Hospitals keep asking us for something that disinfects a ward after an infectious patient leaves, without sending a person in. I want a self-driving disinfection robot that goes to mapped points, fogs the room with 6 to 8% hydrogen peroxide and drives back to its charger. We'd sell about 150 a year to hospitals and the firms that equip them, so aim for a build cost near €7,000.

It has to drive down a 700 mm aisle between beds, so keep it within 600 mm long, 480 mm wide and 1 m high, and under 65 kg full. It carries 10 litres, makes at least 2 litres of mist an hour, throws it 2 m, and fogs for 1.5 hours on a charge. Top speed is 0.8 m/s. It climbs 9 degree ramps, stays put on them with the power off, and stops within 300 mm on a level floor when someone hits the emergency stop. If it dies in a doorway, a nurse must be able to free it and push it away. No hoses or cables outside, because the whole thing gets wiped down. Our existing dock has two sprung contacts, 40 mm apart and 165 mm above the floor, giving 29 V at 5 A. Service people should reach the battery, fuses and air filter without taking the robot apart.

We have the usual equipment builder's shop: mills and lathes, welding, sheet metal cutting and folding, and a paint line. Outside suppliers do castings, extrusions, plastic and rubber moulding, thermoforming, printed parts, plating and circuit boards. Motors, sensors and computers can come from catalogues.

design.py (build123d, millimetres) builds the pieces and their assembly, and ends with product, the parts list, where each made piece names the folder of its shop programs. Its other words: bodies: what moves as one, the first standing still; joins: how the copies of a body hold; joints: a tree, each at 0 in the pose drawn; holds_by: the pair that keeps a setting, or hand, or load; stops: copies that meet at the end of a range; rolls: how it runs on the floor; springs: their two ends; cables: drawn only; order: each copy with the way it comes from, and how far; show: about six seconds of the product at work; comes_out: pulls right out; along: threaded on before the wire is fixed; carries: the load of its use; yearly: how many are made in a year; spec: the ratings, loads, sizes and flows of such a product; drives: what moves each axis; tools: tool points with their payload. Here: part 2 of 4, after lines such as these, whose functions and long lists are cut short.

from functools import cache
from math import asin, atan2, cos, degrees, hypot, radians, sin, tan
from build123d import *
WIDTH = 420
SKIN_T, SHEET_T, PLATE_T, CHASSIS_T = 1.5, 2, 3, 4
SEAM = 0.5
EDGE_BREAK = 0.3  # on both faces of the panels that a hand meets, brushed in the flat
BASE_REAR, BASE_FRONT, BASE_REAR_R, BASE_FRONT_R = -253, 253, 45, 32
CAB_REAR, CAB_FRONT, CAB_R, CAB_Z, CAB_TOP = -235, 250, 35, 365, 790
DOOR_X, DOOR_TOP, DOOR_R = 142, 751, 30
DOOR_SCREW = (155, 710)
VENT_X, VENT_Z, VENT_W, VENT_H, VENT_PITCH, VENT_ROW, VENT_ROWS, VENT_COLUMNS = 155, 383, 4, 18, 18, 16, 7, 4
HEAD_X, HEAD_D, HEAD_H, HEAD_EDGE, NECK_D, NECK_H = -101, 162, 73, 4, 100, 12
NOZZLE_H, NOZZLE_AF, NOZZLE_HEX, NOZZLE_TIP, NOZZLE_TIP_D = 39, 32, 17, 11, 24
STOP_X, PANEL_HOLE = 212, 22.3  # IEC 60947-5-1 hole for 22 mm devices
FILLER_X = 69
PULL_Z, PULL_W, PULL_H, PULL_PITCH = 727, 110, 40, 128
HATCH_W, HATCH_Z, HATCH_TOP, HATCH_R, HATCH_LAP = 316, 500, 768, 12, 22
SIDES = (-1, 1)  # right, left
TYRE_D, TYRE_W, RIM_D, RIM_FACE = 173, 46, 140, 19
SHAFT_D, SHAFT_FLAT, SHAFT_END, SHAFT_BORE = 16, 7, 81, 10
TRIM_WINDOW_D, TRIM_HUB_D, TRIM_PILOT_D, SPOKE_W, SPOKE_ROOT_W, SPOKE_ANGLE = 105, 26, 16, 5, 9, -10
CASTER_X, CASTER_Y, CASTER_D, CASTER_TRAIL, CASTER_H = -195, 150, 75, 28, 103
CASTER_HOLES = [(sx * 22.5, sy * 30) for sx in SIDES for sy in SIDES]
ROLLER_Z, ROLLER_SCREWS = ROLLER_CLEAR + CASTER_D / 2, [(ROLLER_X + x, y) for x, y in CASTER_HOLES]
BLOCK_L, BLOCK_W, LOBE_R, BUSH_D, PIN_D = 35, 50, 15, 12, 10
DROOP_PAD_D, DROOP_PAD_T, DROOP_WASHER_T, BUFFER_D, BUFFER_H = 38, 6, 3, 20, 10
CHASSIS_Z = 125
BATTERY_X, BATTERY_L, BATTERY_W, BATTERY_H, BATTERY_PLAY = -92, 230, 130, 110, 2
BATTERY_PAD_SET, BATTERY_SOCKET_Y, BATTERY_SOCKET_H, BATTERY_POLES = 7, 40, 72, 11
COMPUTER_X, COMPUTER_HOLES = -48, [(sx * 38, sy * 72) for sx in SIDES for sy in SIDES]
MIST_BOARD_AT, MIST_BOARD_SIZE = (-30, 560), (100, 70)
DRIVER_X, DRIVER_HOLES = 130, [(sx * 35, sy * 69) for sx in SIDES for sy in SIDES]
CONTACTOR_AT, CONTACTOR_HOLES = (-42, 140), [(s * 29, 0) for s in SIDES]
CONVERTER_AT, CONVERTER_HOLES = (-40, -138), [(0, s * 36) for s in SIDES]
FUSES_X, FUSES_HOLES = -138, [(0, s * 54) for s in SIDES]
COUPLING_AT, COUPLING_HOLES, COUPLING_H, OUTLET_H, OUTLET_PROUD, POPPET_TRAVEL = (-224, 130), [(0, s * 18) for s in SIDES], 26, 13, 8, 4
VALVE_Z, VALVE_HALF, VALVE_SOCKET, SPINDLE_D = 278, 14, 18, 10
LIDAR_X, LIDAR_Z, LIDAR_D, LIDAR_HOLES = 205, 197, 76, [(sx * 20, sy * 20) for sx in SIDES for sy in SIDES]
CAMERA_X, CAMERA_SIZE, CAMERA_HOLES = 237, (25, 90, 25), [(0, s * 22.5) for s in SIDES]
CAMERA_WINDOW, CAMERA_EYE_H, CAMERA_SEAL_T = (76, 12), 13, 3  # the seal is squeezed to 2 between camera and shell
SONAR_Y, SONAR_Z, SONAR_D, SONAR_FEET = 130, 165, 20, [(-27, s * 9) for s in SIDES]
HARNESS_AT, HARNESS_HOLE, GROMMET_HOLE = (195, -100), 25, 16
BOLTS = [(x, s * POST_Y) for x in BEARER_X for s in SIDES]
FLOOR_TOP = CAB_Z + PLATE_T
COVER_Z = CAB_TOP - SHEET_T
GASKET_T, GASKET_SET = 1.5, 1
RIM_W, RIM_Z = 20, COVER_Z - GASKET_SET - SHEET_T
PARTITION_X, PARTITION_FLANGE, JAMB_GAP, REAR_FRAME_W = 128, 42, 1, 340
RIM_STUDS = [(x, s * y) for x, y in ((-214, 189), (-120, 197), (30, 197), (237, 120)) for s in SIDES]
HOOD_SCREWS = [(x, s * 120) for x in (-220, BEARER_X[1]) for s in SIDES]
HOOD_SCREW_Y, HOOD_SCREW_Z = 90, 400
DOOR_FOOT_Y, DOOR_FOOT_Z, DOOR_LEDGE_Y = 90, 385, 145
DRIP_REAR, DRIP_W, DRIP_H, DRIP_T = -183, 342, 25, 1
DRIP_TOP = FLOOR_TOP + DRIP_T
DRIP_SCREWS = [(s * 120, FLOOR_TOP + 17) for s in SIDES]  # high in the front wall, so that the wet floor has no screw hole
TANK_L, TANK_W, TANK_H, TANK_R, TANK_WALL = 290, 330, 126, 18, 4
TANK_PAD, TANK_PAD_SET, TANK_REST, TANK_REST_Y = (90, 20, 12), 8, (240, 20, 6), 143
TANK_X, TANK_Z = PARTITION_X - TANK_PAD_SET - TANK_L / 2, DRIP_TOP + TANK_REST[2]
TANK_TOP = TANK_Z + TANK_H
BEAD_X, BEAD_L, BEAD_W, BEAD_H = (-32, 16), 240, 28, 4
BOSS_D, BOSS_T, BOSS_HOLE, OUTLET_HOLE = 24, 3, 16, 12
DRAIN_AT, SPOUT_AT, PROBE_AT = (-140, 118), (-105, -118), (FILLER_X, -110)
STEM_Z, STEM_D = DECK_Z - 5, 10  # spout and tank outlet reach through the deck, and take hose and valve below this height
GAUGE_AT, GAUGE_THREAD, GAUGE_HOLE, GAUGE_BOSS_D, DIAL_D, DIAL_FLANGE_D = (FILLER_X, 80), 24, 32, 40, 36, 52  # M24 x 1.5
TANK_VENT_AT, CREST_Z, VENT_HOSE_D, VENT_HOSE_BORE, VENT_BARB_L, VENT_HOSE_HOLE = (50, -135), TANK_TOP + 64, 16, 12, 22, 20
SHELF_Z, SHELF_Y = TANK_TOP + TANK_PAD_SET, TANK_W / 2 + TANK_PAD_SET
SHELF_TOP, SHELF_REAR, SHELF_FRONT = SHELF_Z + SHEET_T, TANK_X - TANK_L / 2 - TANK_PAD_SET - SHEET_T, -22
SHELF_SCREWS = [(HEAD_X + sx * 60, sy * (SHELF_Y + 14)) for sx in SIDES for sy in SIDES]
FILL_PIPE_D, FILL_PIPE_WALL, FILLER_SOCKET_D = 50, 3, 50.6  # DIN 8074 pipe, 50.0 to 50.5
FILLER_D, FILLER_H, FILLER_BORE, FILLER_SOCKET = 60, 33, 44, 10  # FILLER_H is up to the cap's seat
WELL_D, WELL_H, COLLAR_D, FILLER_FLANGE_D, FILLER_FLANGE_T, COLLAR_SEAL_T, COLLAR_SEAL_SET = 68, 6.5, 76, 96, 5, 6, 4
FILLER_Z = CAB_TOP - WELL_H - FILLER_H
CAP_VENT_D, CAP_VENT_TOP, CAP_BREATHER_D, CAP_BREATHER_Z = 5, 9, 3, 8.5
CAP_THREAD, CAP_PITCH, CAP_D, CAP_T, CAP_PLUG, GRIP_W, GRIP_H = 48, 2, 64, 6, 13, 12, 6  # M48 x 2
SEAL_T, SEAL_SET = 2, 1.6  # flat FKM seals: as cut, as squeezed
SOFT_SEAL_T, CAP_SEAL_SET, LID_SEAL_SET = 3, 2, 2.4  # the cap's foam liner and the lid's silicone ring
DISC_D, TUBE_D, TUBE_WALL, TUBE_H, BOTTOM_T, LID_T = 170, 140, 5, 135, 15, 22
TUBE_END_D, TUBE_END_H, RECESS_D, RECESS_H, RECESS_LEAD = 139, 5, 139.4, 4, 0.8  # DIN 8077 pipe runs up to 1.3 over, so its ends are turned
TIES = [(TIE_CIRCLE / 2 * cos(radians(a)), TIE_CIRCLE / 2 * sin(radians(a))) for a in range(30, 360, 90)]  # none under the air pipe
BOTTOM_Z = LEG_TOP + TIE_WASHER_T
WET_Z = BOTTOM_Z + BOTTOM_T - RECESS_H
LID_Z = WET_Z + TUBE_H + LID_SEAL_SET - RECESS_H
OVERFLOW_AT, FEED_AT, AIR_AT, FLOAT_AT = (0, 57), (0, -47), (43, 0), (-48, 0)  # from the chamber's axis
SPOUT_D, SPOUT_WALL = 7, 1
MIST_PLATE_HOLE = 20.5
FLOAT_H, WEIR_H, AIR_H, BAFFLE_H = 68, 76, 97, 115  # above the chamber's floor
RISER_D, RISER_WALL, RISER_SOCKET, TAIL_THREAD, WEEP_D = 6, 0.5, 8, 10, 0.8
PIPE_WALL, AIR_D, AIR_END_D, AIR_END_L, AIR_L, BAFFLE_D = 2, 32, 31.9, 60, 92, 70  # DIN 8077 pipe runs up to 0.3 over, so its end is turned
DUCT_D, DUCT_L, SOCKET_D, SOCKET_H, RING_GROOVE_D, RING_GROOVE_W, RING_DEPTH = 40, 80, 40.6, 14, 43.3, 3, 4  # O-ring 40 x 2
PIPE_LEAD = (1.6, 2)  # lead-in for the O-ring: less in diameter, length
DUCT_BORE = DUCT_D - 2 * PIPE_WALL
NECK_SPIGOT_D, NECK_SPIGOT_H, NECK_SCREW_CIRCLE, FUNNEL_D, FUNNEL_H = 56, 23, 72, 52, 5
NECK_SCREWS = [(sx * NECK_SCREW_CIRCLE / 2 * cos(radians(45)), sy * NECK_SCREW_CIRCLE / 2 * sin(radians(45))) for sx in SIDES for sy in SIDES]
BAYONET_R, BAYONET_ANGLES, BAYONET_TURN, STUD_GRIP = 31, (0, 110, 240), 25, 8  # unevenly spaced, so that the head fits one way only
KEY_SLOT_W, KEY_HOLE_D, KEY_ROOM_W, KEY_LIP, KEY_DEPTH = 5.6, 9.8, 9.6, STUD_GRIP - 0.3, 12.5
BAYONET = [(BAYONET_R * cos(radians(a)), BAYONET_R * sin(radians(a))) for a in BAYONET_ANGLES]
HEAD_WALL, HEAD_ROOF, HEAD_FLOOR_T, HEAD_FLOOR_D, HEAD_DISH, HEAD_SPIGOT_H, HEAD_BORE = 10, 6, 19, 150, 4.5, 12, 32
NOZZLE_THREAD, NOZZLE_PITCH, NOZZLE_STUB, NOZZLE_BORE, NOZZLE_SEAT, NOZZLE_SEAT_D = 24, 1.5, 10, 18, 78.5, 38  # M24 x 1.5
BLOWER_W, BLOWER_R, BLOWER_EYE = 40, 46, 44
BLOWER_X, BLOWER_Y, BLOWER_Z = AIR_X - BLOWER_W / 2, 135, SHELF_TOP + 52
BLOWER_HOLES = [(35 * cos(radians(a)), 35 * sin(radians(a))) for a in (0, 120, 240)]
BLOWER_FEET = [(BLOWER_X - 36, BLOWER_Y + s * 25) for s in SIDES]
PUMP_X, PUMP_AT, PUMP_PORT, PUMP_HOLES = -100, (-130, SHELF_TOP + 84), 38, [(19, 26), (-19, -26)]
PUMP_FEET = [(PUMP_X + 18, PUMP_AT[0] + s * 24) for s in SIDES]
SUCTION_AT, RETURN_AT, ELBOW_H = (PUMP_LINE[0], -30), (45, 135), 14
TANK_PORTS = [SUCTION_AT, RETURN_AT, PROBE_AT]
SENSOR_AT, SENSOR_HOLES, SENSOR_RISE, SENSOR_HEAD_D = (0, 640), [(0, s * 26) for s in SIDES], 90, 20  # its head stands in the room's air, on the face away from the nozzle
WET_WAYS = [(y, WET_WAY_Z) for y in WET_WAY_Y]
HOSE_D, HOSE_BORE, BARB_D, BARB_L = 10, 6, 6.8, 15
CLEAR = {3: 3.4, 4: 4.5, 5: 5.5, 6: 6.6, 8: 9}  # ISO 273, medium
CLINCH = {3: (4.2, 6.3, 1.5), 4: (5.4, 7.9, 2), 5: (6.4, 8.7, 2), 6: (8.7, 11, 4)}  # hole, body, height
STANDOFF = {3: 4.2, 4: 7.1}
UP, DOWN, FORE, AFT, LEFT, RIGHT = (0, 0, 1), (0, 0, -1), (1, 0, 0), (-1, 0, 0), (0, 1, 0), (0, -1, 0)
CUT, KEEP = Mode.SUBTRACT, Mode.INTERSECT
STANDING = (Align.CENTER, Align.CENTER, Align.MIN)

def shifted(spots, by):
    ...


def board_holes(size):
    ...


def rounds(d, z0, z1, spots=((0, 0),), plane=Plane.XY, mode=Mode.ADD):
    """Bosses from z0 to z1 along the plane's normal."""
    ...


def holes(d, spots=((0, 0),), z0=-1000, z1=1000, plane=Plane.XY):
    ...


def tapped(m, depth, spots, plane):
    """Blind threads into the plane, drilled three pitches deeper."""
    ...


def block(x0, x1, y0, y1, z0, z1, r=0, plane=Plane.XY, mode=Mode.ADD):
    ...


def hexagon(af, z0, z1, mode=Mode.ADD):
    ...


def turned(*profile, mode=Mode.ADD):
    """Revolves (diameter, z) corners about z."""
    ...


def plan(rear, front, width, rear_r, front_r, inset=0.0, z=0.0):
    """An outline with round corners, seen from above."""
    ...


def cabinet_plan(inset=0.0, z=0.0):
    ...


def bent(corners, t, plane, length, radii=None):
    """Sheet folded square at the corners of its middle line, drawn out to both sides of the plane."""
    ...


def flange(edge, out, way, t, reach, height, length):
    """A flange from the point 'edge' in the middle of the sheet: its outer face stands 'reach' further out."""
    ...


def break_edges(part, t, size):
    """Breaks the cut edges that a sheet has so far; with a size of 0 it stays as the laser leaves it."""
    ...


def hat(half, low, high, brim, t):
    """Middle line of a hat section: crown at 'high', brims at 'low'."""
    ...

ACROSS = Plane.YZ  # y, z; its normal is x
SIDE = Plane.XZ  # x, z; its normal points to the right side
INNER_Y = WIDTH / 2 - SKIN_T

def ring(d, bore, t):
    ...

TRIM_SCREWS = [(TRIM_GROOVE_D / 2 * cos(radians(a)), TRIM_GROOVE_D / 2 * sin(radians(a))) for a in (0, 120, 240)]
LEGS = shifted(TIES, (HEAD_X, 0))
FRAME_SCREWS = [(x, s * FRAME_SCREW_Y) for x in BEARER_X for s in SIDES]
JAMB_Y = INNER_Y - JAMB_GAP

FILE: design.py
@cache
def make_partition():
    """Parts the wet bay from the dry one; its side flanges are the door's jambs."""
    middle, half, low, high = PARTITION_X + SHEET_T / 2, JAMB_Y - 5, FLOOR_TOP + 5, RIM_Z - 5
    with BuildPart() as part:
        block(-half, half, low, high, PARTITION_X, PARTITION_X + SHEET_T, plane=ACROSS)
        for s in SIDES:
            flange((middle, s * half, (low + high) / 2), (0, s, 0), FORE, SHEET_T, 5, PARTITION_FLANGE, high - low - 4)
        for z, way in ((low, DOWN), (high, UP)):
            flange((middle, 0, z), way, FORE, SHEET_T, 5, PARTITION_FLANGE, 2 * half - 4)
        holes(CLEAR[6], BOLTS[2:], 0, low)
        holes(CLEAR[5], FRAME_SCREWS[2:], 0, low)
        holes(12, BOLTS[2:] + FRAME_SCREWS[2:], high, CAB_TOP)  # for the driver
        holes(CLINCH[4][0], HOOD_SCREWS[2:], high, CAB_TOP)
        holes(CLINCH[4][0], [DOOR_SCREW], plane=SIDE)
        holes(CLINCH[4][0], shifted(SENSOR_HOLES, SENSOR_AT) + DRIP_SCREWS, plane=ACROSS)
        holes(STANDOFF[3], shifted(board_holes(MIST_BOARD_SIZE), MIST_BOARD_AT), plane=ACROSS)
        holes(GROMMET_HOLE, WET_WAYS, plane=ACROSS)
    return part.part


REAR_WALL_SCREWS = [(s * HOOD_SCREW_Y, HOOD_SCREW_Z) for s in SIDES]
PULL_SCREWS = [(s * PULL_PITCH / 2, PULL_Z) for s in SIDES]
HATCH_SCREWS = [(s * (HATCH_W - HATCH_LAP) / 2, z) for s in SIDES for z in (HATCH_Z + 30, HATCH_TOP - 30)]


def hatch_outline(inset, mode):
    block(inset - HATCH_W / 2, HATCH_W / 2 - inset, HATCH_Z + inset, HATCH_TOP - inset, -WIDTH, 0, max(HATCH_R - inset, 10), ACROSS, mode)


@cache
def make_rear_frame():
    """Backs the skin's rear face; the hatch lies on it."""
    x, low, high = CAB_REAR + SKIN_T + SHEET_T / 2, FLOOR_TOP + SHEET_T / 2, RIM_Z - SHEET_T / 2
    with BuildPart() as part:
        bent([(DRIP_REAR - 2, low), (x, low), (x, high), (x + 24, high)], SHEET_T, SIDE, REAR_FRAME_W)
        block(HATCH_LAP - HATCH_W / 2, HATCH_W / 2 - HATCH_LAP, HATCH_Z + 12, HATCH_TOP - 12, -WIDTH, 0, 10, ACROSS, CUT)
        holes(CLINCH[4][0], REAR_WALL_SCREWS + HATCH_SCREWS, plane=ACROSS)
        holes(CLINCH[4][0], HOOD_SCREWS[:2], high - SHEET_T, CAB_TOP)
        holes(CLEAR[6], BOLTS[:2], 0, FLOOR_TOP + SHEET_T)
        holes(CLEAR[5], FRAME_SCREWS[:2], 0, FLOOR_TOP + SHEET_T)
    return part.part


@cache
def make_hatch(edge_break=EDGE_BREAK):
    """Opens on pump, filter and chamber. The blower draws its air through these slots, so none passes the electrics."""
    with BuildPart() as part:
        block(-WIDTH / 2, WIDTH / 2, CAB_Z, CAB_TOP, CAB_REAR, CAB_REAR + SKIN_T, plane=ACROSS)
        hatch_outline(SEAM, KEEP)
        with BuildSketch(ACROSS):
            with Locations((0, BLOWER_Z + 10)):
                with GridLocations(VENT_PITCH, VENT_H + 6, 13, 4):
                    SlotOverall(VENT_H, VENT_W, rotation=90)
            with Locations((0, PULL_Z)):
                RectangleRounded(PULL_W + 1, PULL_H + 1, 5)
        extrude(amount=-WIDTH, mode=CUT)
        break_edges(part, SKIN_T, edge_break)
        holes(CLEAR[4], HATCH_SCREWS, plane=ACROSS)
        holes(CLINCH[4][0], PULL_SCREWS, plane=ACROSS)
    return part.part


def cabinet_wall():
    extrude(cabinet_plan(0, CAB_Z), CAB_TOP - CAB_Z)
    extrude(cabinet_plan(SKIN_T, CAB_Z), CAB_TOP - CAB_Z, mode=CUT)


def door_outline(gap, mode):
    block(DOOR_X + gap, WIDTH, 0, DOOR_TOP - gap, -WIDTH, WIDTH, DOOR_R - gap, SIDE, mode)


@cache
def make_skin(edge_break=EDGE_BREAK):
    with BuildPart() as part:
        cabinet_wall()
        door_outline(-SEAM, CUT)
        hatch_outline(-SEAM, CUT)
        break_edges(part, SKIN_T, edge_break)
        block(0, WIDTH, -0.1, 0.1, 0, CAB_TOP, mode=CUT)  # butt seam over the door, welded
        holes(CLEAR[4], REAR_WALL_SCREWS, -WIDTH, 0, ACROSS)
    return part.part


VENTS = [(VENT_X + (column + row % 2 / 2) * VENT_PITCH, VENT_Z + row * VENT_ROW) for row in range(VENT_ROWS) for column in range(VENT_COLUMNS - row % 2)]


@cache
def make_door(edge_break=EDGE_BREAK):
    with BuildPart() as part:
        cabinet_wall()
        door_outline(SEAM, KEEP)
        with BuildSketch(SIDE):
            with Locations(*VENTS):
                SlotOverall(VENT_H, VENT_W, rotation=90)
        extrude(amount=WIDTH, both=True, mode=CUT)
        break_edges(part, SKIN_T, edge_break)
        holes(CLEAR[4], [DOOR_SCREW], plane=SIDE)
        holes(CLEAR[4], [(s * DOOR_FOOT_Y, DOOR_FOOT_Z) for s in SIDES], plane=ACROSS)
        holes(HARNESS_HOLE, [SENSOR_AT], plane=ACROSS)  # for the peroxide sensor's head
    return part.part


VENT_MAT, VENT_MAT_AT = (42, 124, 5), (193, 432)
JAMB_SEAL_W, JAMB_SEAL_Z = 22, (376, DOOR_SCREW[1] + 8)


@cache
def make_vent_mat():
    """Open-cell foam behind the door's vents: the dry bay breathes through it."""
    wide, high, t = VENT_MAT
    with BuildPart() as part:
        block(-wide / 2, wide / 2, -high / 2, high / 2, 0, t, 3)
    return part.part


@cache
def make_jamb_seal():
    """Fills the hood's clearance between jamb and door; the door screw passes it at the origin."""
    low, high = (z - DOOR_SCREW[1] for z in JAMB_SEAL_Z)
    with BuildPart() as part:
        block(-JAMB_SEAL_W / 2, JAMB_SEAL_W / 2, low, high, 0, GASKET_T, 2)
        holes(CLEAR[5])
    return part.part


@cache
def rim_shape(t, inset):
    rear, front, half = CAB_REAR + SKIN_T + RIM_W, CAB_FRONT - SKIN_T - RIM_W, INNER_Y - RIM_W
    with BuildPart() as part:
        extrude(cabinet_plan(inset), t)
        block(rear, PARTITION_X, -half, half, 0, t, 14, mode=CUT)
        block(PARTITION_X + PARTITION_FLANGE, front, -half, half, 0, t, 14, mode=CUT)
        holes(CLEAR[4], RIM_STUDS + HOOD_SCREWS)
    return part.part


def make_rim():
    return rim_shape(SHEET_T, SKIN_T)


def make_cover_gasket():
    return rim_shape(GASKET_T, SKIN_T + 2)


@cache
def make_top_cover(edge_break=EDGE_BREAK):
    with BuildPart() as part:
        extrude(cabinet_plan(SKIN_T + SEAM), SHEET_T)
        holes(COLLAR_D + 2, [(FILLER_X, 0)])
        holes(DIAL_D + 2, [GAUGE_AT])
        break_edges(part, SHEET_T, edge_break)
        holes(4, RIM_STUDS)  # flush studs
        holes(CLEAR[4], HOOD_SCREWS)
        holes(NECK_SPIGOT_D + 0.4, [(HEAD_X, 0)])
        holes(CLEAR[4], shifted(NECK_SCREWS, (HEAD_X, 0)))
        holes(PANEL_HOLE, [(STOP_X, 0)])
    return part.part


# ================================================================ liquid and mist
@cache
def make_drip_tray():
    """Its four corners are TIG-welded shut, and a spout leads spills to the floor."""
    reach, lap = 2.5, 2.5 - DRIP_T - 0.1
    rear, front, half = DRIP_REAR + reach, PARTITION_X - reach, DRIP_W / 2 - reach
    with BuildPart() as part:
        block(rear, front, -half, half, 0, DRIP_T)
        for s in SIDES:
            flange(((rear + front) / 2, s * half, DRIP_T / 2), (0, s, 0), UP, DRIP_T, reach, DRIP_H, front - rear)
            y = s * (DRIP_W - DRIP_T) / 2
            block(rear - lap, front + lap, y - DRIP_T / 2, y + DRIP_T / 2, reach, DRIP_H)  # the corners' weld beads are not drawn
        for x, s in ((rear, -1), (front, 1)):
            flange((x, 0, DRIP_T / 2), (s, 0, 0), UP, DRIP_T, reach, DRIP_H, 2 * half)
            x += s * (reach - DRIP_T / 2)
            block(x - DRIP_T / 2, x + DRIP_T / 2, -half - lap, half + lap, reach, DRIP_H)
        holes(CLEAR[4], DRIP_SCREWS, 0, plane=ACROSS.shift_origin((0, 0, -FLOOR_TOP)))
        holes(GROMMET_HOLE, [DRAIN_AT])
        holes(SPOUT_D, [SPOUT_AT])
    return part.part


SPOUT_L = DRIP_TOP - STEM_Z + BARB_L


def make_spout():
    return ring(SPOUT_D, SPOUT_D - 2 * SPOUT_WALL, SPOUT_L)


@cache
def make_tank_rest():
    long, wide, t = TANK_REST
    with BuildPart() as part:
        block(-long / 2, long / 2, -wide / 2, wide / 2, 0, t, 4)
    return part.part


def tank_body(wall):
    """The tank's outside, or with a wall its room. Beads stiffen roof and floor; the liquid drains round their ends."""
    grown = wall * tan(radians(22.5))
    with BuildPart() as body:
        extrude(plan(-TANK_L / 2, TANK_L / 2, TANK_W, TANK_R, TANK_R, wall, wall), TANK_H - 2 * wall)
        ends = body.edges().group_by(Axis.Z)
        fillet(ends[0] + ends[-1], 12 - wall)
        for face in (Plane.XY.offset(wall), Plane((0, 0, TANK_H - wall), x_dir=FORE, z_dir=DOWN)):
            with BuildSketch(face):
                with Locations(*[(x - TANK_X, 0) for x in BEAD_X]):
                    SlotOverall(BEAD_L + 2 * grown, BEAD_W + 2 * grown, rotation=90)
            extrude(amount=BEAD_H, taper=45, mode=CUT)
    return body.part


@cache
def make_tank():
    with BuildPart() as part:
        add(tank_body(0))
        add(tank_body(TANK_WALL), mode=CUT)
        holes(FILLER_BORE, [(FILLER_X - TANK_X, 0)], TANK_H / 2)
        holes(BOSS_HOLE, shifted([*TANK_PORTS, TANK_VENT_AT], (-TANK_X, 0)), TANK_H / 2)
        holes(GAUGE_HOLE, shifted([GAUGE_AT], (-TANK_X, 0)), TANK_H / 2)
        holes(OUTLET_HOLE, shifted([DRAIN_AT], (-TANK_X, 0)), z1=TANK_H / 2)
    return part.part


TAIL_HOLE = 30


@cache
def make_shelf():
    """Bridges the tank, which it holds through foam pads, and carries chamber, pump and blower. Its feet stand outside the drip tray."""
    reach, middle = 5, SHELF_Z + SHEET_T / 2
    rear, front = SHELF_REAR + reach, SHELF_FRONT - reach
    with BuildPart() as part:
        bent(hat(SHELF_Y + SHEET_T / 2, FLOOR_TOP + SHEET_T / 2, middle, SHELF_Y + 24, SHEET_T), SHEET_T, ACROSS.offset((rear + front) / 2), front - rear)
        flange((rear, 0, middle), AFT, DOWN, SHEET_T, reach, 50, 2 * SHELF_Y - 10)
        flange((front, 0, middle), FORE, UP, SHEET_T, reach, 14, 2 * SHELF_Y - 10)
        x, y = SUCTION_AT
        block(x - TAIL_HOLE / 2, x + TAIL_HOLE / 2, y - TAIL_HOLE, y + TAIL_HOLE / 2, SHELF_Z, SHELF_TOP, 10, mode=CUT)
        holes(CLINCH[5][0], LEGS)
        holes(CLINCH[4][0], BLOWER_FEET + PUMP_FEET)
        holes(CLEAR[5], SHELF_SCREWS)
    return part.part


@cache
def make_tank_pad():
    with BuildPart() as part:
        block(-TANK_PAD[0] / 2, TANK_PAD[0] / 2, -TANK_PAD[1] / 2, TANK_PAD[1] / 2, 0, TANK_PAD[2], 6)
    return part.part


FILL_PIPE_L = FILLER_Z + FILLER_SOCKET - TANK_TOP


def make_filler_pipe():
    return ring(FILL_PIPE_D, FILL_PIPE_D - 2 * FILL_PIPE_WALL, FILL_PIPE_L)


FILLER_THREAD, FILLER_RELIEF, COLLAR_LEAD = 14, (48.6, 5), 1.5
FILLER_FLANGE_TOP = COVER_Z - COLLAR_SEAL_SET - FILLER_Z


@cache
def make_filler_neck():
    """Its collar stands flush in the top cover and is sealed to it; the well round the cap leads splashes into the tank."""
    end, top, under = FILLER_H - FILLER_THREAD, FILLER_H + WELL_H, FILLER_FLANGE_TOP - FILLER_FLANGE_T
    with BuildPart() as part:
        turned((FILLER_SOCKET_D, 0), (FILLER_D, 0), (FILLER_D, under), (FILLER_FLANGE_D, under), (FILLER_FLANGE_D, FILLER_FLANGE_TOP), (COLLAR_D, FILLER_FLANGE_TOP), (COLLAR_D, top - COLLAR_LEAD),
               (COLLAR_D - 2 * COLLAR_LEAD, top), (WELL_D, top), (WELL_D, FILLER_H), (CAP_THREAD, FILLER_H), (CAP_THREAD, end), (FILLER_RELIEF[0], end), (FILLER_RELIEF[0], end - FILLER_RELIEF[1]),
               (FILLER_BORE, end - FILLER_RELIEF[1]), (FILLER_BORE, FILLER_SOCKET), (FILLER_SOCKET_D, FILLER_SOCKET))
    return part.part


def make_collar_seal():
    return ring(FILLER_FLANGE_D, COLLAR_D + 2, COLLAR_SEAL_T)


def make_gauge_seal():
    return ring(DIAL_FLANGE_D, DIAL_D - 0.5, COLLAR_SEAL_T)  # stretched over the dial


CAP_RELIEF, CAP_HOLLOW = (45, 4), (36, 12)


@cache
def make_filler_cap():
    """Lies nearly flush in the top cover; only its grip stands up. A cross hole in the grip vents the filler pipe."""
    with BuildPart() as part:
        turned((0, -CAP_PLUG), (CAP_THREAD - 3, -CAP_PLUG), (CAP_THREAD, 1.5 - CAP_PLUG), (CAP_THREAD, -CAP_RELIEF[1]), (CAP_RELIEF[0], -CAP_RELIEF[1]), (CAP_RELIEF[0], 0),
               (CAP_D, 0), (CAP_D, CAP_T + GRIP_H), (0, CAP_T + GRIP_H))
        for s in SIDES:
            block(s * (CAP_D + GRIP_W) / 2 - CAP_D / 2, s * (CAP_D + GRIP_W) / 2 + CAP_D / 2, -CAP_D, CAP_D, CAP_T, CAP_T + GRIP_H, mode=CUT)
        holes(CAP_HOLLOW[0], z1=CAP_HOLLOW[1] - CAP_PLUG)
        holes(CAP_VENT_D, z1=CAP_VENT_TOP)
        holes(CAP_BREATHER_D, [(0, CAP_BREATHER_Z)], plane=ACROSS)
    return part.part


def make_cap_seal():
    return ring(FILLER_D, CAP_RELIEF[0] + 0.5, SOFT_SEAL_T)


def make_chamber_seal():
    return ring(TUBE_END_D, TUBE_D - 2 * TUBE_WALL - 2, SOFT_SEAL_T)


def make_tail_seal():
    return ring(14, 10.2, SEAL_T)


def make_port_seal():
    return ring(NOZZLE_AF, NOZZLE_THREAD + 0.3, SEAL_T)


def tube_recess(mouth, way):
    """Takes a turned end of the chamber tube; 'way' points into the piece."""
    turned(*[(d, mouth + way * depth) for d, depth in ((0, 0), (RECESS_D + 2 * RECESS_LEAD, 0), (RECESS_D, RECESS_LEAD), (RECESS_D, RECESS_H), (0, RECESS_H))], mode=CUT)


@cache
def make_chamber_bottom():
    with BuildPart() as part:
        rounds(DISC_D, 0, BOTTOM_T)
        tube_recess(BOTTOM_T, -1)
        holes(MIST_PLATE_HOLE)
        holes(CLEAR[5], TIES)
        holes(10, [OVERFLOW_AT])  # M10 x 1
    return part.part


@cache
def make_chamber_tube():
    bore, high = TUBE_D - 2 * TUBE_WALL, TUBE_H - TUBE_END_H
    with BuildPart() as part:
        turned((bore, 0), (TUBE_END_D, 0), (TUBE_END_D, TUBE_END_H), (TUBE_D, TUBE_END_H), (TUBE_D, high), (TUBE_END_D, high), (TUBE_END_D, TUBE_H), (bore, TUBE_H))
    return part.part

STANDPIPE_Z = BOTTOM_Z - SEAL_SET + TAIL_THREAD - RISER_SOCKET
STANDPIPE_L, WEEP_H = WET_Z + WEIR_H - STANDPIPE_Z, WET_Z - 1 - STANDPIPE_Z
PORT_TOP = TANK_TOP + BOSS_T + SEAL_SET
DIP_TUBE_Z = TANK_Z + TANK_WALL + 4
DIP_TUBE_L = PORT_TOP - TAIL_THREAD + RISER_SOCKET - DIP_TUBE_Z


@cache
def make_standpipe():
    """The overflow: it returns all that the pump can give to the tank, well below the air pipe. Its weep hole, 1.2 l/h, empties the chamber after a run."""
    with BuildPart() as part:
        rounds(RISER_D, 0, STANDPIPE_L)
        holes(RISER_D - 2 * RISER_WALL)
        holes(WEEP_D, [(0, WEEP_H)], 0, plane=ACROSS)
    return part.part


def make_dip_tube():
    return ring(RISER_D, RISER_D - 2 * RISER_WALL, DIP_TUBE_L)


def duct_socket(mouth, way):
    """Takes a 40 mm pipe end through an O-ring; 'way' points into the piece."""
    turned(*[(d, mouth + way * depth) for d, depth in ((0, 0), (SOCKET_D + 2, 0), (SOCKET_D, 1), (SOCKET_D, RING_DEPTH), (RING_GROOVE_D, RING_DEPTH), (RING_GROOVE_D, RING_DEPTH + RING_GROOVE_W),
                                                     (SOCKET_D, RING_DEPTH + RING_GROOVE_W), (SOCKET_D, SOCKET_H), (0, SOCKET_H))], mode=CUT)
    holes(DUCT_BORE)


@cache
def make_chamber_lid():
    with BuildPart() as part:
        rounds(DISC_D, 0, LID_T)
        tube_recess(0, 1)
        duct_socket(LID_T, -1)
        holes(CLEAR[5], TIES)
        holes(AIR_D, [AIR_AT])
        holes(10, [FEED_AT, FLOAT_AT])  # M10 x 1
    return part.part


@cache
def make_air_pipe():
    """Mitred; two of them are welded into an elbow."""
    with BuildPart() as part:
        rounds(AIR_END_D, 0, AIR_END_L)
        rounds(AIR_D, AIR_END_L, AIR_L + AIR_D)
        holes(AIR_D - 2 * PIPE_WALL)
        split(bisect_by=Plane((0, 0, AIR_L), z_dir=(-1, 0, 1)), keep=Keep.BOTTOM)
    return part.part


@cache
def make_duct():
    tip, lead = DUCT_D - PIPE_LEAD[0], PIPE_LEAD[1]
    with BuildPart() as part:
        turned((DUCT_BORE, 0), (tip, 0), (DUCT_D, lead), (DUCT_D, DUCT_L - lead), (tip, DUCT_L), (DUCT_BORE, DUCT_L))
    return part.part


@cache
def make_baffle():
    """Stands under the duct and throws the large drops back."""
    with BuildPart() as part:
        with BuildSketch():
            Circle(BAFFLE_D / 2)
            with Locations((AIR_AT[0] / 2, 0)):
                SlotCenterToCenter(AIR_AT[0], AIR_D + 9)
        extrude(amount=PLATE_T)
        holes(AIR_D, [AIR_AT])
    return part.part


NECK_THREAD = 7.2


@cache
def make_neck():
    with BuildPart() as part:
        turned((0, -NECK_SPIGOT_H), (NECK_SPIGOT_D - 1, -NECK_SPIGOT_H), (NECK_SPIGOT_D, 0.5 - NECK_SPIGOT_H), (NECK_SPIGOT_D, 0), (NECK_D, 0), (NECK_D, NECK_H - 0.5), (NECK_D - 1, NECK_H), (0, NECK_H))
        duct_socket(FUNNEL_H - NECK_SPIGOT_H, 1)
        turned((0, -NECK_SPIGOT_H), (FUNNEL_D, -NECK_SPIGOT_H), (SOCKET_D + 2, FUNNEL_H - NECK_SPIGOT_H), (0, FUNNEL_H - NECK_SPIGOT_H), mode=CUT)  # finds the duct as the hood comes down
        duct_socket(NECK_H, -1)
        tapped(4, NECK_THREAD, BAYONET, Plane.XY.offset(NECK_H))
        tapped(4, NECK_THREAD, NECK_SCREWS, Plane.YX)
    return part.part


@cache
def make_head_floor():
    """Three blind T-slots in its underside make the bayonet; its closed top is dished, and drains into the duct.
    The spigot seals in the neck's O-ring, whose grip keeps the head from turning back."""
    with BuildPart() as part:
        turned((HEAD_BORE, -HEAD_SPIGOT_H), (DUCT_D - PIPE_LEAD[0], -HEAD_SPIGOT_H), (DUCT_D, PIPE_LEAD[1] - HEAD_SPIGOT_H), (DUCT_D, 0),
               (HEAD_FLOOR_D - 0.2, 0), (HEAD_FLOOR_D - 0.2, HEAD_FLOOR_T), (HEAD_D - 2 * HEAD_WALL, HEAD_FLOOR_T), (HEAD_BORE, HEAD_FLOOR_T - HEAD_DISH))
        for wide, z in ((KEY_SLOT_W, 0), (KEY_ROOM_W, KEY_LIP)):
            with BuildSketch(Plane.XY.offset(z)):
                for a in BAYONET_ANGLES:
                    with BuildLine(mode=Mode.PRIVATE) as track:
                        CenterArc((0, 0), BAYONET_R, a - BAYONET_TURN, BAYONET_TURN)
                    SlotArc(track.line.edge(), wide)
            extrude(amount=KEY_DEPTH - z, mode=CUT)
        holes(KEY_HOLE_D, [(BAYONET_R * cos(radians(a - BAYONET_TURN)), BAYONET_R * sin(radians(a - BAYONET_TURN))) for a in BAYONET_ANGLES], 0, KEY_DEPTH)
    return part.part


@cache
def make_head():
    port = Plane((0, 0, NOZZLE_H), z_dir=AFT)
    with BuildPart() as part:
        rounds(HEAD_D, 0, HEAD_H)
        fillet(part.edges().sort_by(Axis.Z)[-1], HEAD_EDGE)
        holes(HEAD_D - 2 * HEAD_WALL, z1=HEAD_H - HEAD_ROOF)
        holes(HEAD_FLOOR_D, z1=HEAD_FLOOR_T)
        holes(NOZZLE_SEAT_D, z0=NOZZLE_SEAT, plane=port)
        holes(NOZZLE_THREAD, z0=0, plane=port)
    return part.part


NOZZLE_RELIEF = (21.8, 2.5)


@cache
def make_nozzle():
    tip = NOZZLE_HEX + NOZZLE_TIP
    with BuildPart() as part:
        hexagon(NOZZLE_AF, 0, NOZZLE_HEX)
        turned((0, -NOZZLE_STUB), (NOZZLE_THREAD - 2, -NOZZLE_STUB), (NOZZLE_THREAD, 1 - NOZZLE_STUB), (NOZZLE_THREAD, -NOZZLE_RELIEF[1]), (NOZZLE_RELIEF[0], -NOZZLE_RELIEF[1]),
               (NOZZLE_RELIEF[0], 1), (NOZZLE_TIP_D, 1), (NOZZLE_TIP_D, tip - 2), (NOZZLE_TIP_D - 4, tip), (0, tip))
        holes(NOZZLE_BORE)
    return part.part


BLOWER_SCREWS = [(BLOWER_Y - v, BLOWER_Z - u) for u, v in BLOWER_HOLES]


@cache
def make_blower_bracket():
    x, z = BLOWER_X - SHEET_T / 2, SHELF_TOP + SHEET_T / 2
    with BuildPart() as part:
        bent([(BLOWER_FEET[0][0] - 10, z), (x, z), (x, BLOWER_Z + 42)], SHEET_T, SIDE.offset(-BLOWER_Y), 80)
        holes(BLOWER_EYE, [(BLOWER_Y, BLOWER_Z)], plane=ACROSS)
        holes(CLEAR[4], BLOWER_SCREWS, plane=ACROSS)
        holes(CLEAR[4], BLOWER_FEET)
    return part.part


@cache
def make_pump_bracket():
    x, z = PUMP_X + SHEET_T / 2, SHELF_TOP + SHEET_T / 2
    with BuildPart() as part:
        bent([(PUMP_FEET[0][0] + 10, z), (x, z), (x, PUMP_AT[1] + 36)], SHEET_T, SIDE.offset(-PUMP_AT[0]), 64)
        holes(33, [PUMP_AT], plane=ACROSS)
        holes(CLINCH[4][0], shifted(PUMP_HOLES, PUMP_AT), plane=ACROSS)
        holes(CLEAR[4], PUMP_FEET)
    return part.part


# ================================================================ bought units
STATOR_SLOTS, POLES = 27, 30


def stator_teeth(mode):
    with BuildSketch() as teeth:
        with PolarLocations(44, STATOR_SLOTS):
            Rectangle(14, 4.5)
    extrude(teeth.sketch, 9, both=True, mode=mode)


@cache
def hub_stator():
    """Hollow shaft, spider, laminations and encoder board; the wheel's outer face is toward +z."""
    with BuildPart() as part:
        turned((SHAFT_BORE, -SHAFT_END), (SHAFT_D - 1, -SHAFT_END), (SHAFT_D, 0.5 - SHAFT_END), (SHAFT_D, -27), (16.98, -27), (16.98, -9), (22, -9), (22, -3), (66, -3), (66, -9), (76, -9),
               (76, 9), (66, 9), (66, 3), (22, 3), (22, 6), (16.98, 6), (16.98, 15), (0, 15), (0, -5), (SHAFT_BORE, -5))
        stator_teeth(Mode.ADD)
        with BuildSketch():
            with PolarLocations(51, STATOR_SLOTS):
                Rectangle(1.6, 9.5)
        extrude(amount=9, both=True)
        block(-10, 10, 22, 31, -6.5, -3)
        block(-10, 10, -10, -SHAFT_FLAT, -SHAFT_END, -27, mode=CUT)
    return part.part


@cache
def hub_winding():
    with BuildPart() as part:
        turned((77, -11), (81, -13.5), (95, -13.5), (99, -11), (99, 11), (95, 13.5), (81, 13.5), (77, 11))
        stator_teeth(CUT)
    return part.part


@cache
def hub_brake():
    """Pot magnet and lined armature, drawn released; without current its springs press the lining on the rim's inner face."""
    with BuildPart() as part:
        turned((42, 3), (65, 3), (65, 11.5), (76, 11.5), (76, 14.8), (60, 14.8), (60, 14), (42, 14))
    return part.part


@cache
def hub_magnets():
    with BuildPart() as part:
        turned((105.4, -10), (111, -10), (111, 10), (105.4, 10))
        with PolarLocations(52.7, POLES):
            Box(4, 1, 20, mode=CUT)
    return part.part


@cache
def hub_rim():
    with BuildPart() as part:
        turned((111, -17), (RIM_D, -17), (RIM_D, RIM_FACE), (TRIM_PILOT_D, RIM_FACE), (TRIM_PILOT_D, RIM_FACE + 3), (TRIM_PILOT_D - 1, RIM_FACE + 3.5), (0, RIM_FACE + 3.5), (0, 17), (30, 17), (30, 16),
               (35, 16), (35, 6), (41, 6), (41, 15), (111, 15))
        holes(3, TRIM_SCREWS, RIM_FACE - 8)
    return part.part


@cache
def hub_cover():
    with BuildPart() as part:
        turned((17.6, -22), (RIM_D - 8, -22), (RIM_D - 2, -17), (111, -17), (111, -15), (106, -15), (106, -18), (41, -18), (41, -9), (35, -9), (35, -19), (30, -19), (30, -20), (17.6, -20))
    return part.part


@cache
def hub_bearing():
    """6003, 17 x 35 x 10."""
    with BuildPart() as part:
        turned((17, 0), (22.8, 0), (22.8, 1), (29.2, 1), (29.2, 0), (35, 0), (35, 10), (29.2, 10), (29.2, 9), (22.8, 9), (22.8, 10), (17, 10))
    return part.part


@cache
def tyre():
    with BuildPart() as part:
        with BuildSketch(Plane.XZ) as section:
            with Locations(((TYRE_D + RIM_D) / 4, 0)):
                Rectangle((TYRE_D - RIM_D) / 2, TYRE_W)
            fillet(section.vertices().group_by(Axis.X)[-1], 12)
            with Locations(*[(TYRE_D / 2, s * 7) for s in SIDES]):
                Rectangle(4, 2, mode=CUT)
        revolve(axis=Axis.Z)
    return part.part


@cache
def caster_plate():
    with BuildPart() as part:
        block(-31, 31, -39, 39, CASTER_H - 3, CASTER_H, 6)
        turned((0, 80), (20, 80), (20, 83.9), (12, 83.9), (12, 92.05), (44, 92.05), (48, 96), (48, CASTER_H - 3), (0, CASTER_H - 3))
        holes(CLEAR[6], CASTER_HOLES)
    return part.part


@cache
def caster_fork():
    axle = (-CASTER_TRAIL, CASTER_D / 2)
    with BuildPart() as part:
        with BuildSketch(SIDE):
            Polygon((-38, 35), (-20, 31), (17, 76), (17, 86), (-24, 86), (-38, 70), align=None)
            with Locations(axle):
                Circle(10.4)
        extrude(amount=17, both=True)
        block(-50, 50, -14, 14, 0, 84, mode=CUT)
        turned((12.1, 84), (50, 84), (50, 89), (46, 92), (12.1, 92))
        holes(12.1, z0=84)
        rounds(8, -17, 17, [axle], SIDE)
        for z in (17, -21):
            rounds(13, z, z + 4, [axle], SIDE)
    return part.part


@cache
def roller_fork():
    """A fixed caster's plate and fork, about its axle."""
    top = CHASSIS_Z - ROLLER_Z
    with BuildPart() as part:
        with BuildSketch(SIDE):
            Polygon((-10, 0), (10, 0), (28, top), (-28, top), align=None)
            Circle(10.4)
        extrude(amount=17, both=True)
        block(-50, 50, -14, 14, -20, top, mode=CUT)
        block(-31, 31, -39, 39, top - 3, top, 6)
        holes(CLEAR[6], CASTER_HOLES, top - 3)
        rounds(8, -17, 17, plane=SIDE)
        for z in (17, -21):
            rounds(13, z, z + 4, plane=SIDE)
    return part.part


@cache
def caster_wheel():
    with BuildPart() as part:
        rounds(CASTER_D, -13, 13)
        fillet(part.edges().filter_by(GeomType.CIRCLE), 7)
        for s in SIDES:
            turned((22, s * 13), (26, s * 9), (50, s * 9), (54, s * 13), mode=CUT)
        rounds(16, -13.9, 13.9)
        holes(8.06)
    return part.part


@cache
def bush():
    """Flanged wrapped bush 10 x 12 x 12, ISO 3547."""
    with BuildPart() as part:
        turned((PIN_D, 1), (18, 1), (18, 0), (BUSH_D, 0), (BUSH_D, -10.5), (BUSH_D - 0.6, -11), (PIN_D, -11))
    return part.part


@cache
def buffer():
    with BuildPart() as part:
        rounds(BUFFER_D, -BUFFER_H, 0)
        rounds(6, 0, 18)
    return part.part


@cache
def battery():
    with BuildPart() as part:
        block(-BATTERY_L / 2, BATTERY_L / 2, -BATTERY_W / 2, BATTERY_W / 2, 0, BATTERY_H, 6)
        for y, half in ((-BATTERY_SOCKET_Y, 11), (BATTERY_SOCKET_Y, 6)):  # XT90 and CAN sockets, mouths up
            block(y - half, y + half, BATTERY_SOCKET_H - 16, BATTERY_SOCKET_H, -BATTERY_L / 2 - 10, -BATTERY_L / 2, 2, ACROSS)
    return part.part


def footed(foot, body, high, spots):
    """A case on a 3 mm mounting plate; foot and body are half sizes."""
    block(-foot[0], foot[0], -foot[1], foot[1], 0, 3, 3)
    block(-body[0], body[0], -body[1], body[1], 3, high, 3)
    holes(CLEAR[4], spots)


@cache
def servo_driver():
    with BuildPart() as part:
        footed((48, 75), (48, 62), 31, DRIVER_HOLES)
        for y in (-44, 0, 44):  # right motor, supply and CAN, left motor
            block(-19, 3, y - 15, y + 15, 31, 40, 1)
    return part.part


@cache
def computer():
    with BuildPart() as part:
        footed((52, 78), (52, 65), 36, COMPUTER_HOLES)
        with Locations((0, 0, 36)):
            with GridLocations(9, 0, 11, 1):
                Box(3, 120, 8, align=STANDING)
        for y in (-45, -15, 15, 45):  # 12 V, USB, UART and USB sockets
            block(52, 54, y - 8, y + 8, 24, 32)
        for x in (-20, 20):  # USB and antenna sockets
            block(x - 8, x + 8, 65, 67, 24, 32)
    return part.part


@cache
def contactor():
    with BuildPart() as part:
        footed((35, 14), (21, 21), 46, CONTACTOR_HOLES)
        rounds(9, 46, 54, [(s * 11, -6) for s in SIDES])
        block(-7, 7, 8, 17, 46, 52)  # coil plug
    return part.part


@cache
def converter():
    with BuildPart() as part:
        footed((24, 42), (24, 29), 22, CONVERTER_HOLES)
        with Locations((0, 0, 22)):
            with GridLocations(8, 0, 6, 1):
                Box(2.5, 30, 6, align=STANDING)
        for s in SIDES:
            block(-9, 9, s * 22 - 5, s * 22 + 5, 22, 30)
    return part.part


@cache
def fuse_block():
    with BuildPart() as part:
        footed((26, 60), (26, 47), 22, FUSES_HOLES)
        with Locations((-12, 0, 22)):
            with GridLocations(0, 15, 1, 6):
                Box(19, 5, 12, align=STANDING)
        block(8, 22, -46, 46, 22, 30)  # plug row
    return part.part


@cache
def lidar_base():
    with BuildPart() as part:
        turned((0, 0), (LIDAR_D, 0), (LIDAR_D, 17), (LIDAR_D - 4, 20), (20, 20), (20, 30), (0, 30))
        holes(3, LIDAR_HOLES, z1=6)
        block(-44, -36, -6, 6, 1, 9)  # socket
    return part.part


@cache
def lidar_head():
    with BuildPart() as part:
        turned((20.1, 20.1), (72, 20.1), (70, 39), (66, 41), (0, 41), (0, 30.1), (20.1, 30.1))
        holes(9, [(s * 13, 31) for s in SIDES], 28, plane=ACROSS)
    return part.part


@cache
def depth_camera():
    long, wide, high = CAMERA_SIZE
    with BuildPart() as part:
        block(-wide / 2, wide / 2, 0, high, -long / 2, long / 2, 8, ACROSS)
        holes(9, [(y, CAMERA_EYE_H) for y in (-30, 0, 30)], long / 2 - 1, plane=ACROSS)
        holes(3, CAMERA_HOLES, z1=6)
    return part.part


@cache
def sonar():
    with BuildPart() as part:
        turned((0, -20), (SONAR_D - 2, -20), (SONAR_D, -6), (SONAR_D + 2, -2), (SONAR_D + 0.6, -2), (SONAR_D + 0.6, 0), (SONAR_D + 4, 0), (SONAR_D + 3, 1.2), (15, 1.2), (15, 0.6), (0, 0.6))
    return part.part


@cache
def main_switch():
    with BuildPart() as part:
        turned((0, -34), (18, -34), (18, -16), (22, -16), (22, 0), (26, 0), (25, 1.5), (17, 1.5), (17, 2.2), (0, 2.2))
    return part.part


@cache
def key_switch():
    with BuildPart() as part:
        turned((0, -34), (18, -34), (18, -16), (22, -16), (22, 0), (26, 0), (25, 1.5), (0, 1.5))
        block(-1, 1, -4, 4, -10, 2, mode=CUT)
    return part.part


@cache
def dock_camera():
    with BuildPart() as part:
        turned((0, -24), (18, -24), (18, -16), (22, -16), (22, 0), (26, 0), (25, 1.5), (14, 1.5), (13, 0.8), (0, 0.8))
    return part.part


@cache
def antenna():
    with BuildPart() as part:
        block(-35, 35, -5, 5, 0, 1, 1)
        block(27, 35, -2, 2, 1, 4)
    return part.part


@cache
def stop_body():
    with BuildPart() as part:
        turned((0, -44), (20, -44), (20, -16), (22, -16), (22, 0), (30, 0), (30, 5), (26, 8), (14.1, 8), (14.1, -8), (0, -8))
    return part.part


STOP_TRAVEL = 4


@cache
def stop_button():
    with BuildPart() as part:
        turned((0, -3), (14, -3), (14, 8 + STOP_TRAVEL), (33, 8 + STOP_TRAVEL), (33, 21), (30, 23.5), (18, 25), (0, 25))
    return part.part


@cache
def pull():
    with BuildPart() as part:
        block(-PULL_PITCH / 2 - 8, PULL_PITCH / 2 + 8, -PULL_H / 2 - 8, PULL_H / 2 + 8, 0, 2, 8)
        block(-PULL_W / 2, PULL_W / 2, -PULL_H / 2, PULL_H / 2, -22, 0, 5)
        block(2 - PULL_W / 2, PULL_W / 2 - 2, 2 - PULL_H / 2, PULL_H / 2 - 2, -20, 2, 3, mode=CUT)
        holes(CLEAR[4], [(s * PULL_PITCH / 2, 0) for s in SIDES])
    return part.part


@cache
def gas_sensor():
    with BuildPart() as part:
        footed((15, 32), (15, 19), 20, SENSOR_HOLES)
        turned((0, 20), (SENSOR_HEAD_D, 20), (SENSOR_HEAD_D, 30.5), (SENSOR_HEAD_D - 3, 32), (14, 32), (14, 31), (0, 31))  # the membrane lies sunk in its head
    return part.part


@cache
def blower_case():
    """Its eye is at z = 0 and its motor toward -z."""
    outlet = [(AIR_D / 2 - BLOWER_R, -BLOWER_W / 2)]
    with BuildPart() as part:
        rounds(2 * BLOWER_R, -BLOWER_W, 0)
        rounds(36, -BLOWER_W - 12, -BLOWER_W)
        rounds(AIR_D, -82, 0, outlet, ACROSS)
        holes(2 * BLOWER_R - 6, z0=3 - BLOWER_W, z1=-7)
        holes(AIR_D - 8, outlet, -82, 0, ACROSS)
        holes(BLOWER_EYE, z0=-8)
        holes(5.05, z0=-BLOWER_W - 8)
        holes(4, BLOWER_HOLES, z0=-6)
    return part.part


@cache
def impeller():
    with BuildPart() as part:
        turned((0, -BLOWER_W - 7.9), (5, -BLOWER_W - 7.9), (5, -36.9), (14, -36.9), (14, -35), (64, -35), (64, -33), (20, -33), (8, -24), (0, -24))
        with PolarLocations(26, 14):
            with Locations((0, 0, -33)):
                Box(11, 1.2, 24, rotation=(0, 0, -30), align=STANDING)
    return part.part


@cache
def air_filter():
    """Its cap snaps off to change the foam; the screws stay."""
    with BuildPart() as part:
        turned((BLOWER_EYE, 0), (82, 0), (82, 3), (58, 3), (58, 25), (0, 25), (0, 22), (BLOWER_EYE, 22))
        holes(CLEAR[4], BLOWER_HOLES)
        with GridLocations(8, 0, 4, 1):
            Box(5, 30, 60, mode=CUT)
    return part.part


def barb(z, bore, plane=Plane.XY):
    """A hose tail from z along the plane's normal."""
    with BuildSketch(Plane(plane.origin, x_dir=plane.x_dir, z_dir=-plane.y_dir)) as section:
        Polygon(*[(d / 2, high) for d, high in ((bore, z), (BARB_D, z), (BARB_D, z + BARB_L - 2), (HOSE_BORE - 0.4, z + BARB_L), (bore, z + BARB_L))], align=None)
    revolve(section.sketch, Axis(plane.origin, plane.z_dir))


PUMP_R = 24


@cache
def pump_case():
    with BuildPart() as part:
        block(-26, 26, -33, 33, 0, 3, 5)
        rounds(2 * PUMP_R, 3, 47)
        rounds(32, -55, 0)
        rounds(BARB_D, -PUMP_R - BARB_L, PUMP_R + BARB_L, [(0, PUMP_PORT)], SIDE)
        holes(38, z0=29, z1=45)
        holes(4, [(0, PUMP_PORT)], plane=SIDE)
        holes(5.05, z0=15, z1=30)
        holes(CLEAR[4], [(-y, z) for y, z in PUMP_HOLES])
    return part.part


@cache
def pump_rotor():
    with BuildPart() as part:
        turned((0, 15.1), (5, 15.1), (5, 29.1), (32, 29.1), (32, 32), (8, 32), (8, 44), (0, 44))
        with PolarLocations(11, 3):
            with Locations((0, 0, 32)):
                Cylinder(5.5, 12, align=STANDING)
    return part.part


@cache
def mist_plate():
    with BuildPart() as part:
        turned((0, -28), (20, -28), (20, 0), (96, 0), (96, 26), (92, 28), (0, 28))
        with Locations((0, 0, 28)):
            with PolarLocations(28, 6):
                Hole(10, 3)
    return part.part


FLOAT_X, FLOAT_Z = HEAD_X + FLOAT_AT[0], LID_Z + RECESS_H - SEAL_SET
FLOAT_DROP = round(FLOAT_Z - WET_Z - FLOAT_H)


@cache
def float_switch():
    with BuildPart() as part:
        turned((0, -FLOAT_DROP - 18), (14, -FLOAT_DROP - 18), (14, -FLOAT_DROP - 16), (8, -FLOAT_DROP - 16), (8, -FLOAT_DROP - 10), (22, -FLOAT_DROP - 10), (22, 10 - FLOAT_DROP), (8, 10 - FLOAT_DROP),
               (8, 0), (10, 0), (10, 22), (0, 22))
        hexagon(14, -5, 0)
    return part.part


@cache
def level_probe():
    with BuildPart() as part:
        turned((0, -116), (7, -116), (7, -TAIL_THREAD), (10, -TAIL_THREAD), (10, 0), (12, 0), (12, 20), (0, 20))
        hexagon(14, 0, 6)
    return part.part


GAUGE_H = CAB_TOP - PORT_TOP


@cache
def level_gauge():
    """Its float turns a pointer in the top cover, beside the filler, with no current. Taken as one piece"""
    seat = COVER_Z - COLLAR_SEAL_SET - PORT_TOP
    with BuildPart() as part:
        turned((0, -122), (8, -122), (8, -40), (20, -40), (20, -20), (8, -20), (8, -TAIL_THREAD), (GAUGE_THREAD, -TAIL_THREAD), (GAUGE_THREAD, 0), (NOZZLE_AF, 0), (NOZZLE_AF, 2), (16, 2), (16, seat - 16),
               (DIAL_D, seat - FILLER_FLANGE_T), (DIAL_FLANGE_D, seat - FILLER_FLANGE_T), (DIAL_FLANGE_D, seat), (DIAL_D, seat), (DIAL_D, GAUGE_H - COLLAR_LEAD), (DIAL_D - 2 * COLLAR_LEAD, GAUGE_H), (0, GAUGE_H))
        hexagon(24, 2, 10)
        with BuildSketch(Plane.XY.offset(GAUGE_H)):
            with PolarLocations(12.5, 5, -120, 240, endpoint=True):
                Rectangle(4, 1)
            with Locations(Rot(0, 0, -90)):
                Polygon((-4, -1.5), (9.5, 0), (-4, 1.5), align=None)
        extrude(amount=-0.3, mode=CUT)
    return part.part


@cache
def tank_boss(bore=10, hole=BOSS_HOLE, d=BOSS_D):
    with BuildPart() as part:
        turned((bore, -7), (hole, -7), (hole, 0), (d, 0), (d, BOSS_T), (bore, BOSS_T))
    return part.part


@cache
def tank_vent():
    """Flush with the tank's roof inside."""
    bore, barb_d, tip = VENT_HOSE_BORE - 2, VENT_HOSE_BORE + 0.8, BOSS_T + VENT_BARB_L
    with BuildPart() as part:
        turned((bore, -TANK_WALL), (BOSS_HOLE, -TANK_WALL), (BOSS_HOLE, 0), (BOSS_D, 0), (BOSS_D, BOSS_T), (barb_d, BOSS_T), (barb_d, tip - 2), (VENT_HOSE_BORE - 0.4, tip), (bore, tip))
    return part.part


@cache
def tank_outlet():
    """Flush with the tank's floor inside; its stem seals in the drip tray's grommet, and ends in the drain valve's push-fit socket."""
    stem, end = TANK_Z - STEM_Z, TANK_Z - VALVE_Z - VALVE_HALF
    with BuildPart() as part:
        turned((4, -TANK_WALL), (OUTLET_HOLE, -TANK_WALL), (OUTLET_HOLE, 0), (BOSS_D, 0), (BOSS_D, 2), (10.6, 2), (10.6, stem - 2), (STEM_D, stem), (STEM_D, end - 1), (STEM_D - 2, end), (4, end))
    return part.part


@cache
def hose_tail():
    with BuildPart() as part:
        rounds(10, -TAIL_THREAD, 0)
        hexagon(14, 0, 6)
        holes(4)
        barb(6, 4)
    return part.part


@cache
def elbow_tail():
    """Its tail swivels, and is drawn along x. Its threaded end has a socket that grips a 6 mm tube."""
    side = ACROSS.shift_origin((0, 0, ELBOW_H))
    with BuildPart() as part:
        rounds(10, -TAIL_THREAD, 0)
        hexagon(14, 0, 6)
        block(-6, 6, -6, 6, 6, ELBOW_H + 6, 2)
        barb(6, 4, side)
        holes(4, z1=ELBOW_H + 2.5)
        holes(4, z0=0, plane=side)
        holes(RISER_D - 0.15, z1=RISER_SOCKET - TAIL_THREAD)
    return part.part


@cache
def valve_body():
    """Pushed onto the tank's outlet, where its collet holds it; the hose below it stands empty."""
    with BuildPart() as part:
        block(-12, 12, -12, 12, -VALVE_HALF, VALVE_HALF, 3)
        rounds(STEM_D + 8, VALVE_HALF, VALVE_HALF + VALVE_SOCKET)
        barb(VALVE_HALF, 4, Plane.YX)
        holes(4)
        holes(STEM_D - 0.05, z0=VALVE_HALF)
        holes(12.06, z1=8.05, plane=ACROSS)
        holes(15.2, z0=5.95, z1=8.05, plane=ACROSS)
    return part.part


@cache
def valve_plug():
    """Shut as drawn: its passage lies across. Its spindle ends flush in the rear cover, and only a 5 mm square key turns it."""
    end = BASE_REAR - 2 - DRAIN_AT[0]
    with BuildPart() as part:
        rounds(12, -14, 8, plane=ACROSS)
        rounds(15, 6, 8, plane=ACROSS)  # retaining collar
        rounds(SPINDLE_D, end, -14, plane=ACROSS)
        chamfer(part.edges().sort_by(Axis.X)[0], 0.8)
        block(-2.5, 2.5, -2.5, 2.5, end, end + 10, plane=ACROSS, mode=CUT)
        holes(4, plane=SIDE)
    return part.part


NOSE_X = BASE_REAR - OUTLET_PROUD - COUPLING_AT[0]  # the coupling's mouth stands out of the rear cover, so that it drips outside
POPPET_X, POPPET_L = NOSE_X + 14, 10


@cache
def coupling_body():
    """Stays shut until the plug of the service hose is pushed in."""
    nose = ACROSS.shift_origin((0, 0, OUTLET_H))
    with BuildPart() as part:
        footed((12, 24), (12, 12), COUPLING_H, COUPLING_HOLES)
        barb(COUPLING_H, 4)
        rounds(VENT_HOSE_D, NOSE_X, 0, plane=nose)
        chamfer(part.edges().sort_by(Axis.X)[0], 1)
        holes(4, z0=OUTLET_H - 2.5)
        holes(10, z1=POPPET_X - 3, plane=nose)
        holes(4, z1=POPPET_X, plane=nose)
        holes(12, z0=POPPET_X, z1=POPPET_X + POPPET_L + POPPET_TRAVEL, plane=nose)
        holes(4, [(0, 3)], POPPET_X, 0, nose)
    return part.part


@cache
def coupling_poppet():
    """Drawn on its seat, where the unit's own spring holds it; three fins guide it."""
    with BuildPart() as part:
        rounds(5.5, 0, 2)
        with PolarLocations(2.9, 3, 30):
            with Locations((0, 0, 1)):
                Box(6, 1, POPPET_L - 1, align=STANDING)
    return part.part


def hose(corners, d, bore, r):
    with BuildPart() as part:
        with BuildLine() as path:
            FilletPolyline(*corners, radius=r) if len(corners) > 2 else Line(*corners)
        with BuildSketch(Plane(corners[0], z_dir=Vector(corners[1]) - Vector(corners[0]))):
            Circle(d / 2)
            Circle(bore / 2, mode=CUT)
        sweep(path=path.wire())
    return part.part


@cache
def hose_clamp(d, wide):
    with BuildPart() as part:
        rounds(d + 1, -wide / 2, wide / 2)
        block(d / 2 - 0.5, d / 2 + 3.5, -2, 2, -wide / 2, wide / 2)
        block(0, d / 2 + 3, -1.5, 1.5, -wide / 2, wide / 2, mode=CUT)
        holes(d)
    return part.part


@cache
def grommet(hole, bore, grip):
    with BuildPart() as part:
        turned((bore, -2), (hole, -2), (hole + 2, 0), (hole, 0), (hole, grip), (hole + 4, grip), (hole + 4, grip + 2), (bore, grip + 2))
    return part.part


# ================================================================ standard parts
@cache
def cap_screw(m, length):
    d, key = {4: (7, 3), 5: (8.5, 4), 6: (10, 5), 8: (13, 6)}[m]
    with BuildPart() as part:
        turned((0, -length), (m - 0.8, -length), (m, 0.4 - length), (m, 0), (d, 0), (d, 0.9 * m), (d - 0.2 * m, m), (0, m))
        hexagon(key, 0.45 * m, m, CUT)
    return part.part


@cache
def button_screw(m, length):
    d, high, key = {3: (5.7, 1.65, 2), 4: (7.6, 2.2, 2.5), 6: (10.5, 3.3, 4)}[m]
    with BuildPart() as part:
        turned((0, -length), (m - 0.8, -length), (m, 0.4 - length), (m, 0), (d, 0), (d, 0.15 * high), (0.9 * d, 0.4 * high), (1.25 * key, high), (0, high))
        hexagon(key, 0.4 * high, high, CUT)
    return part.part


@cache
def shoulder_screw():
    with BuildPart() as part:
        turned((0, -6), (4, -6), (4, 0), (5, 0), (5, STUD_GRIP), (9, STUD_GRIP), (9, STUD_GRIP + 3.5), (8, STUD_GRIP + 4), (0, STUD_GRIP + 4))
        hexagon(2.5, STUD_GRIP + 1.5, STUD_GRIP + 4, CUT)
    return part.part


@cache
def nut(m, af, high, collar=0):
    with BuildPart() as part:
        hexagon(af, 0, high)
        if collar:
            rounds(af - 1, high, high + collar)
        holes(m)
    return part.part


@cache
def clinch_nut(m):
    shank, d, high = CLINCH[m]
    with BuildPart() as part:
        turned((m, -0.9), (shank, -0.9), (shank, 0), (d, 0), (d, high), (m, high))
    return part.part


@cache
def pin(d, length):
    with BuildPart() as part:
        turned((0, 0), (d - 1, 0), (d, 0.5), (d, length - 0.5), (d - 1, length), (0, length))
    return part.part
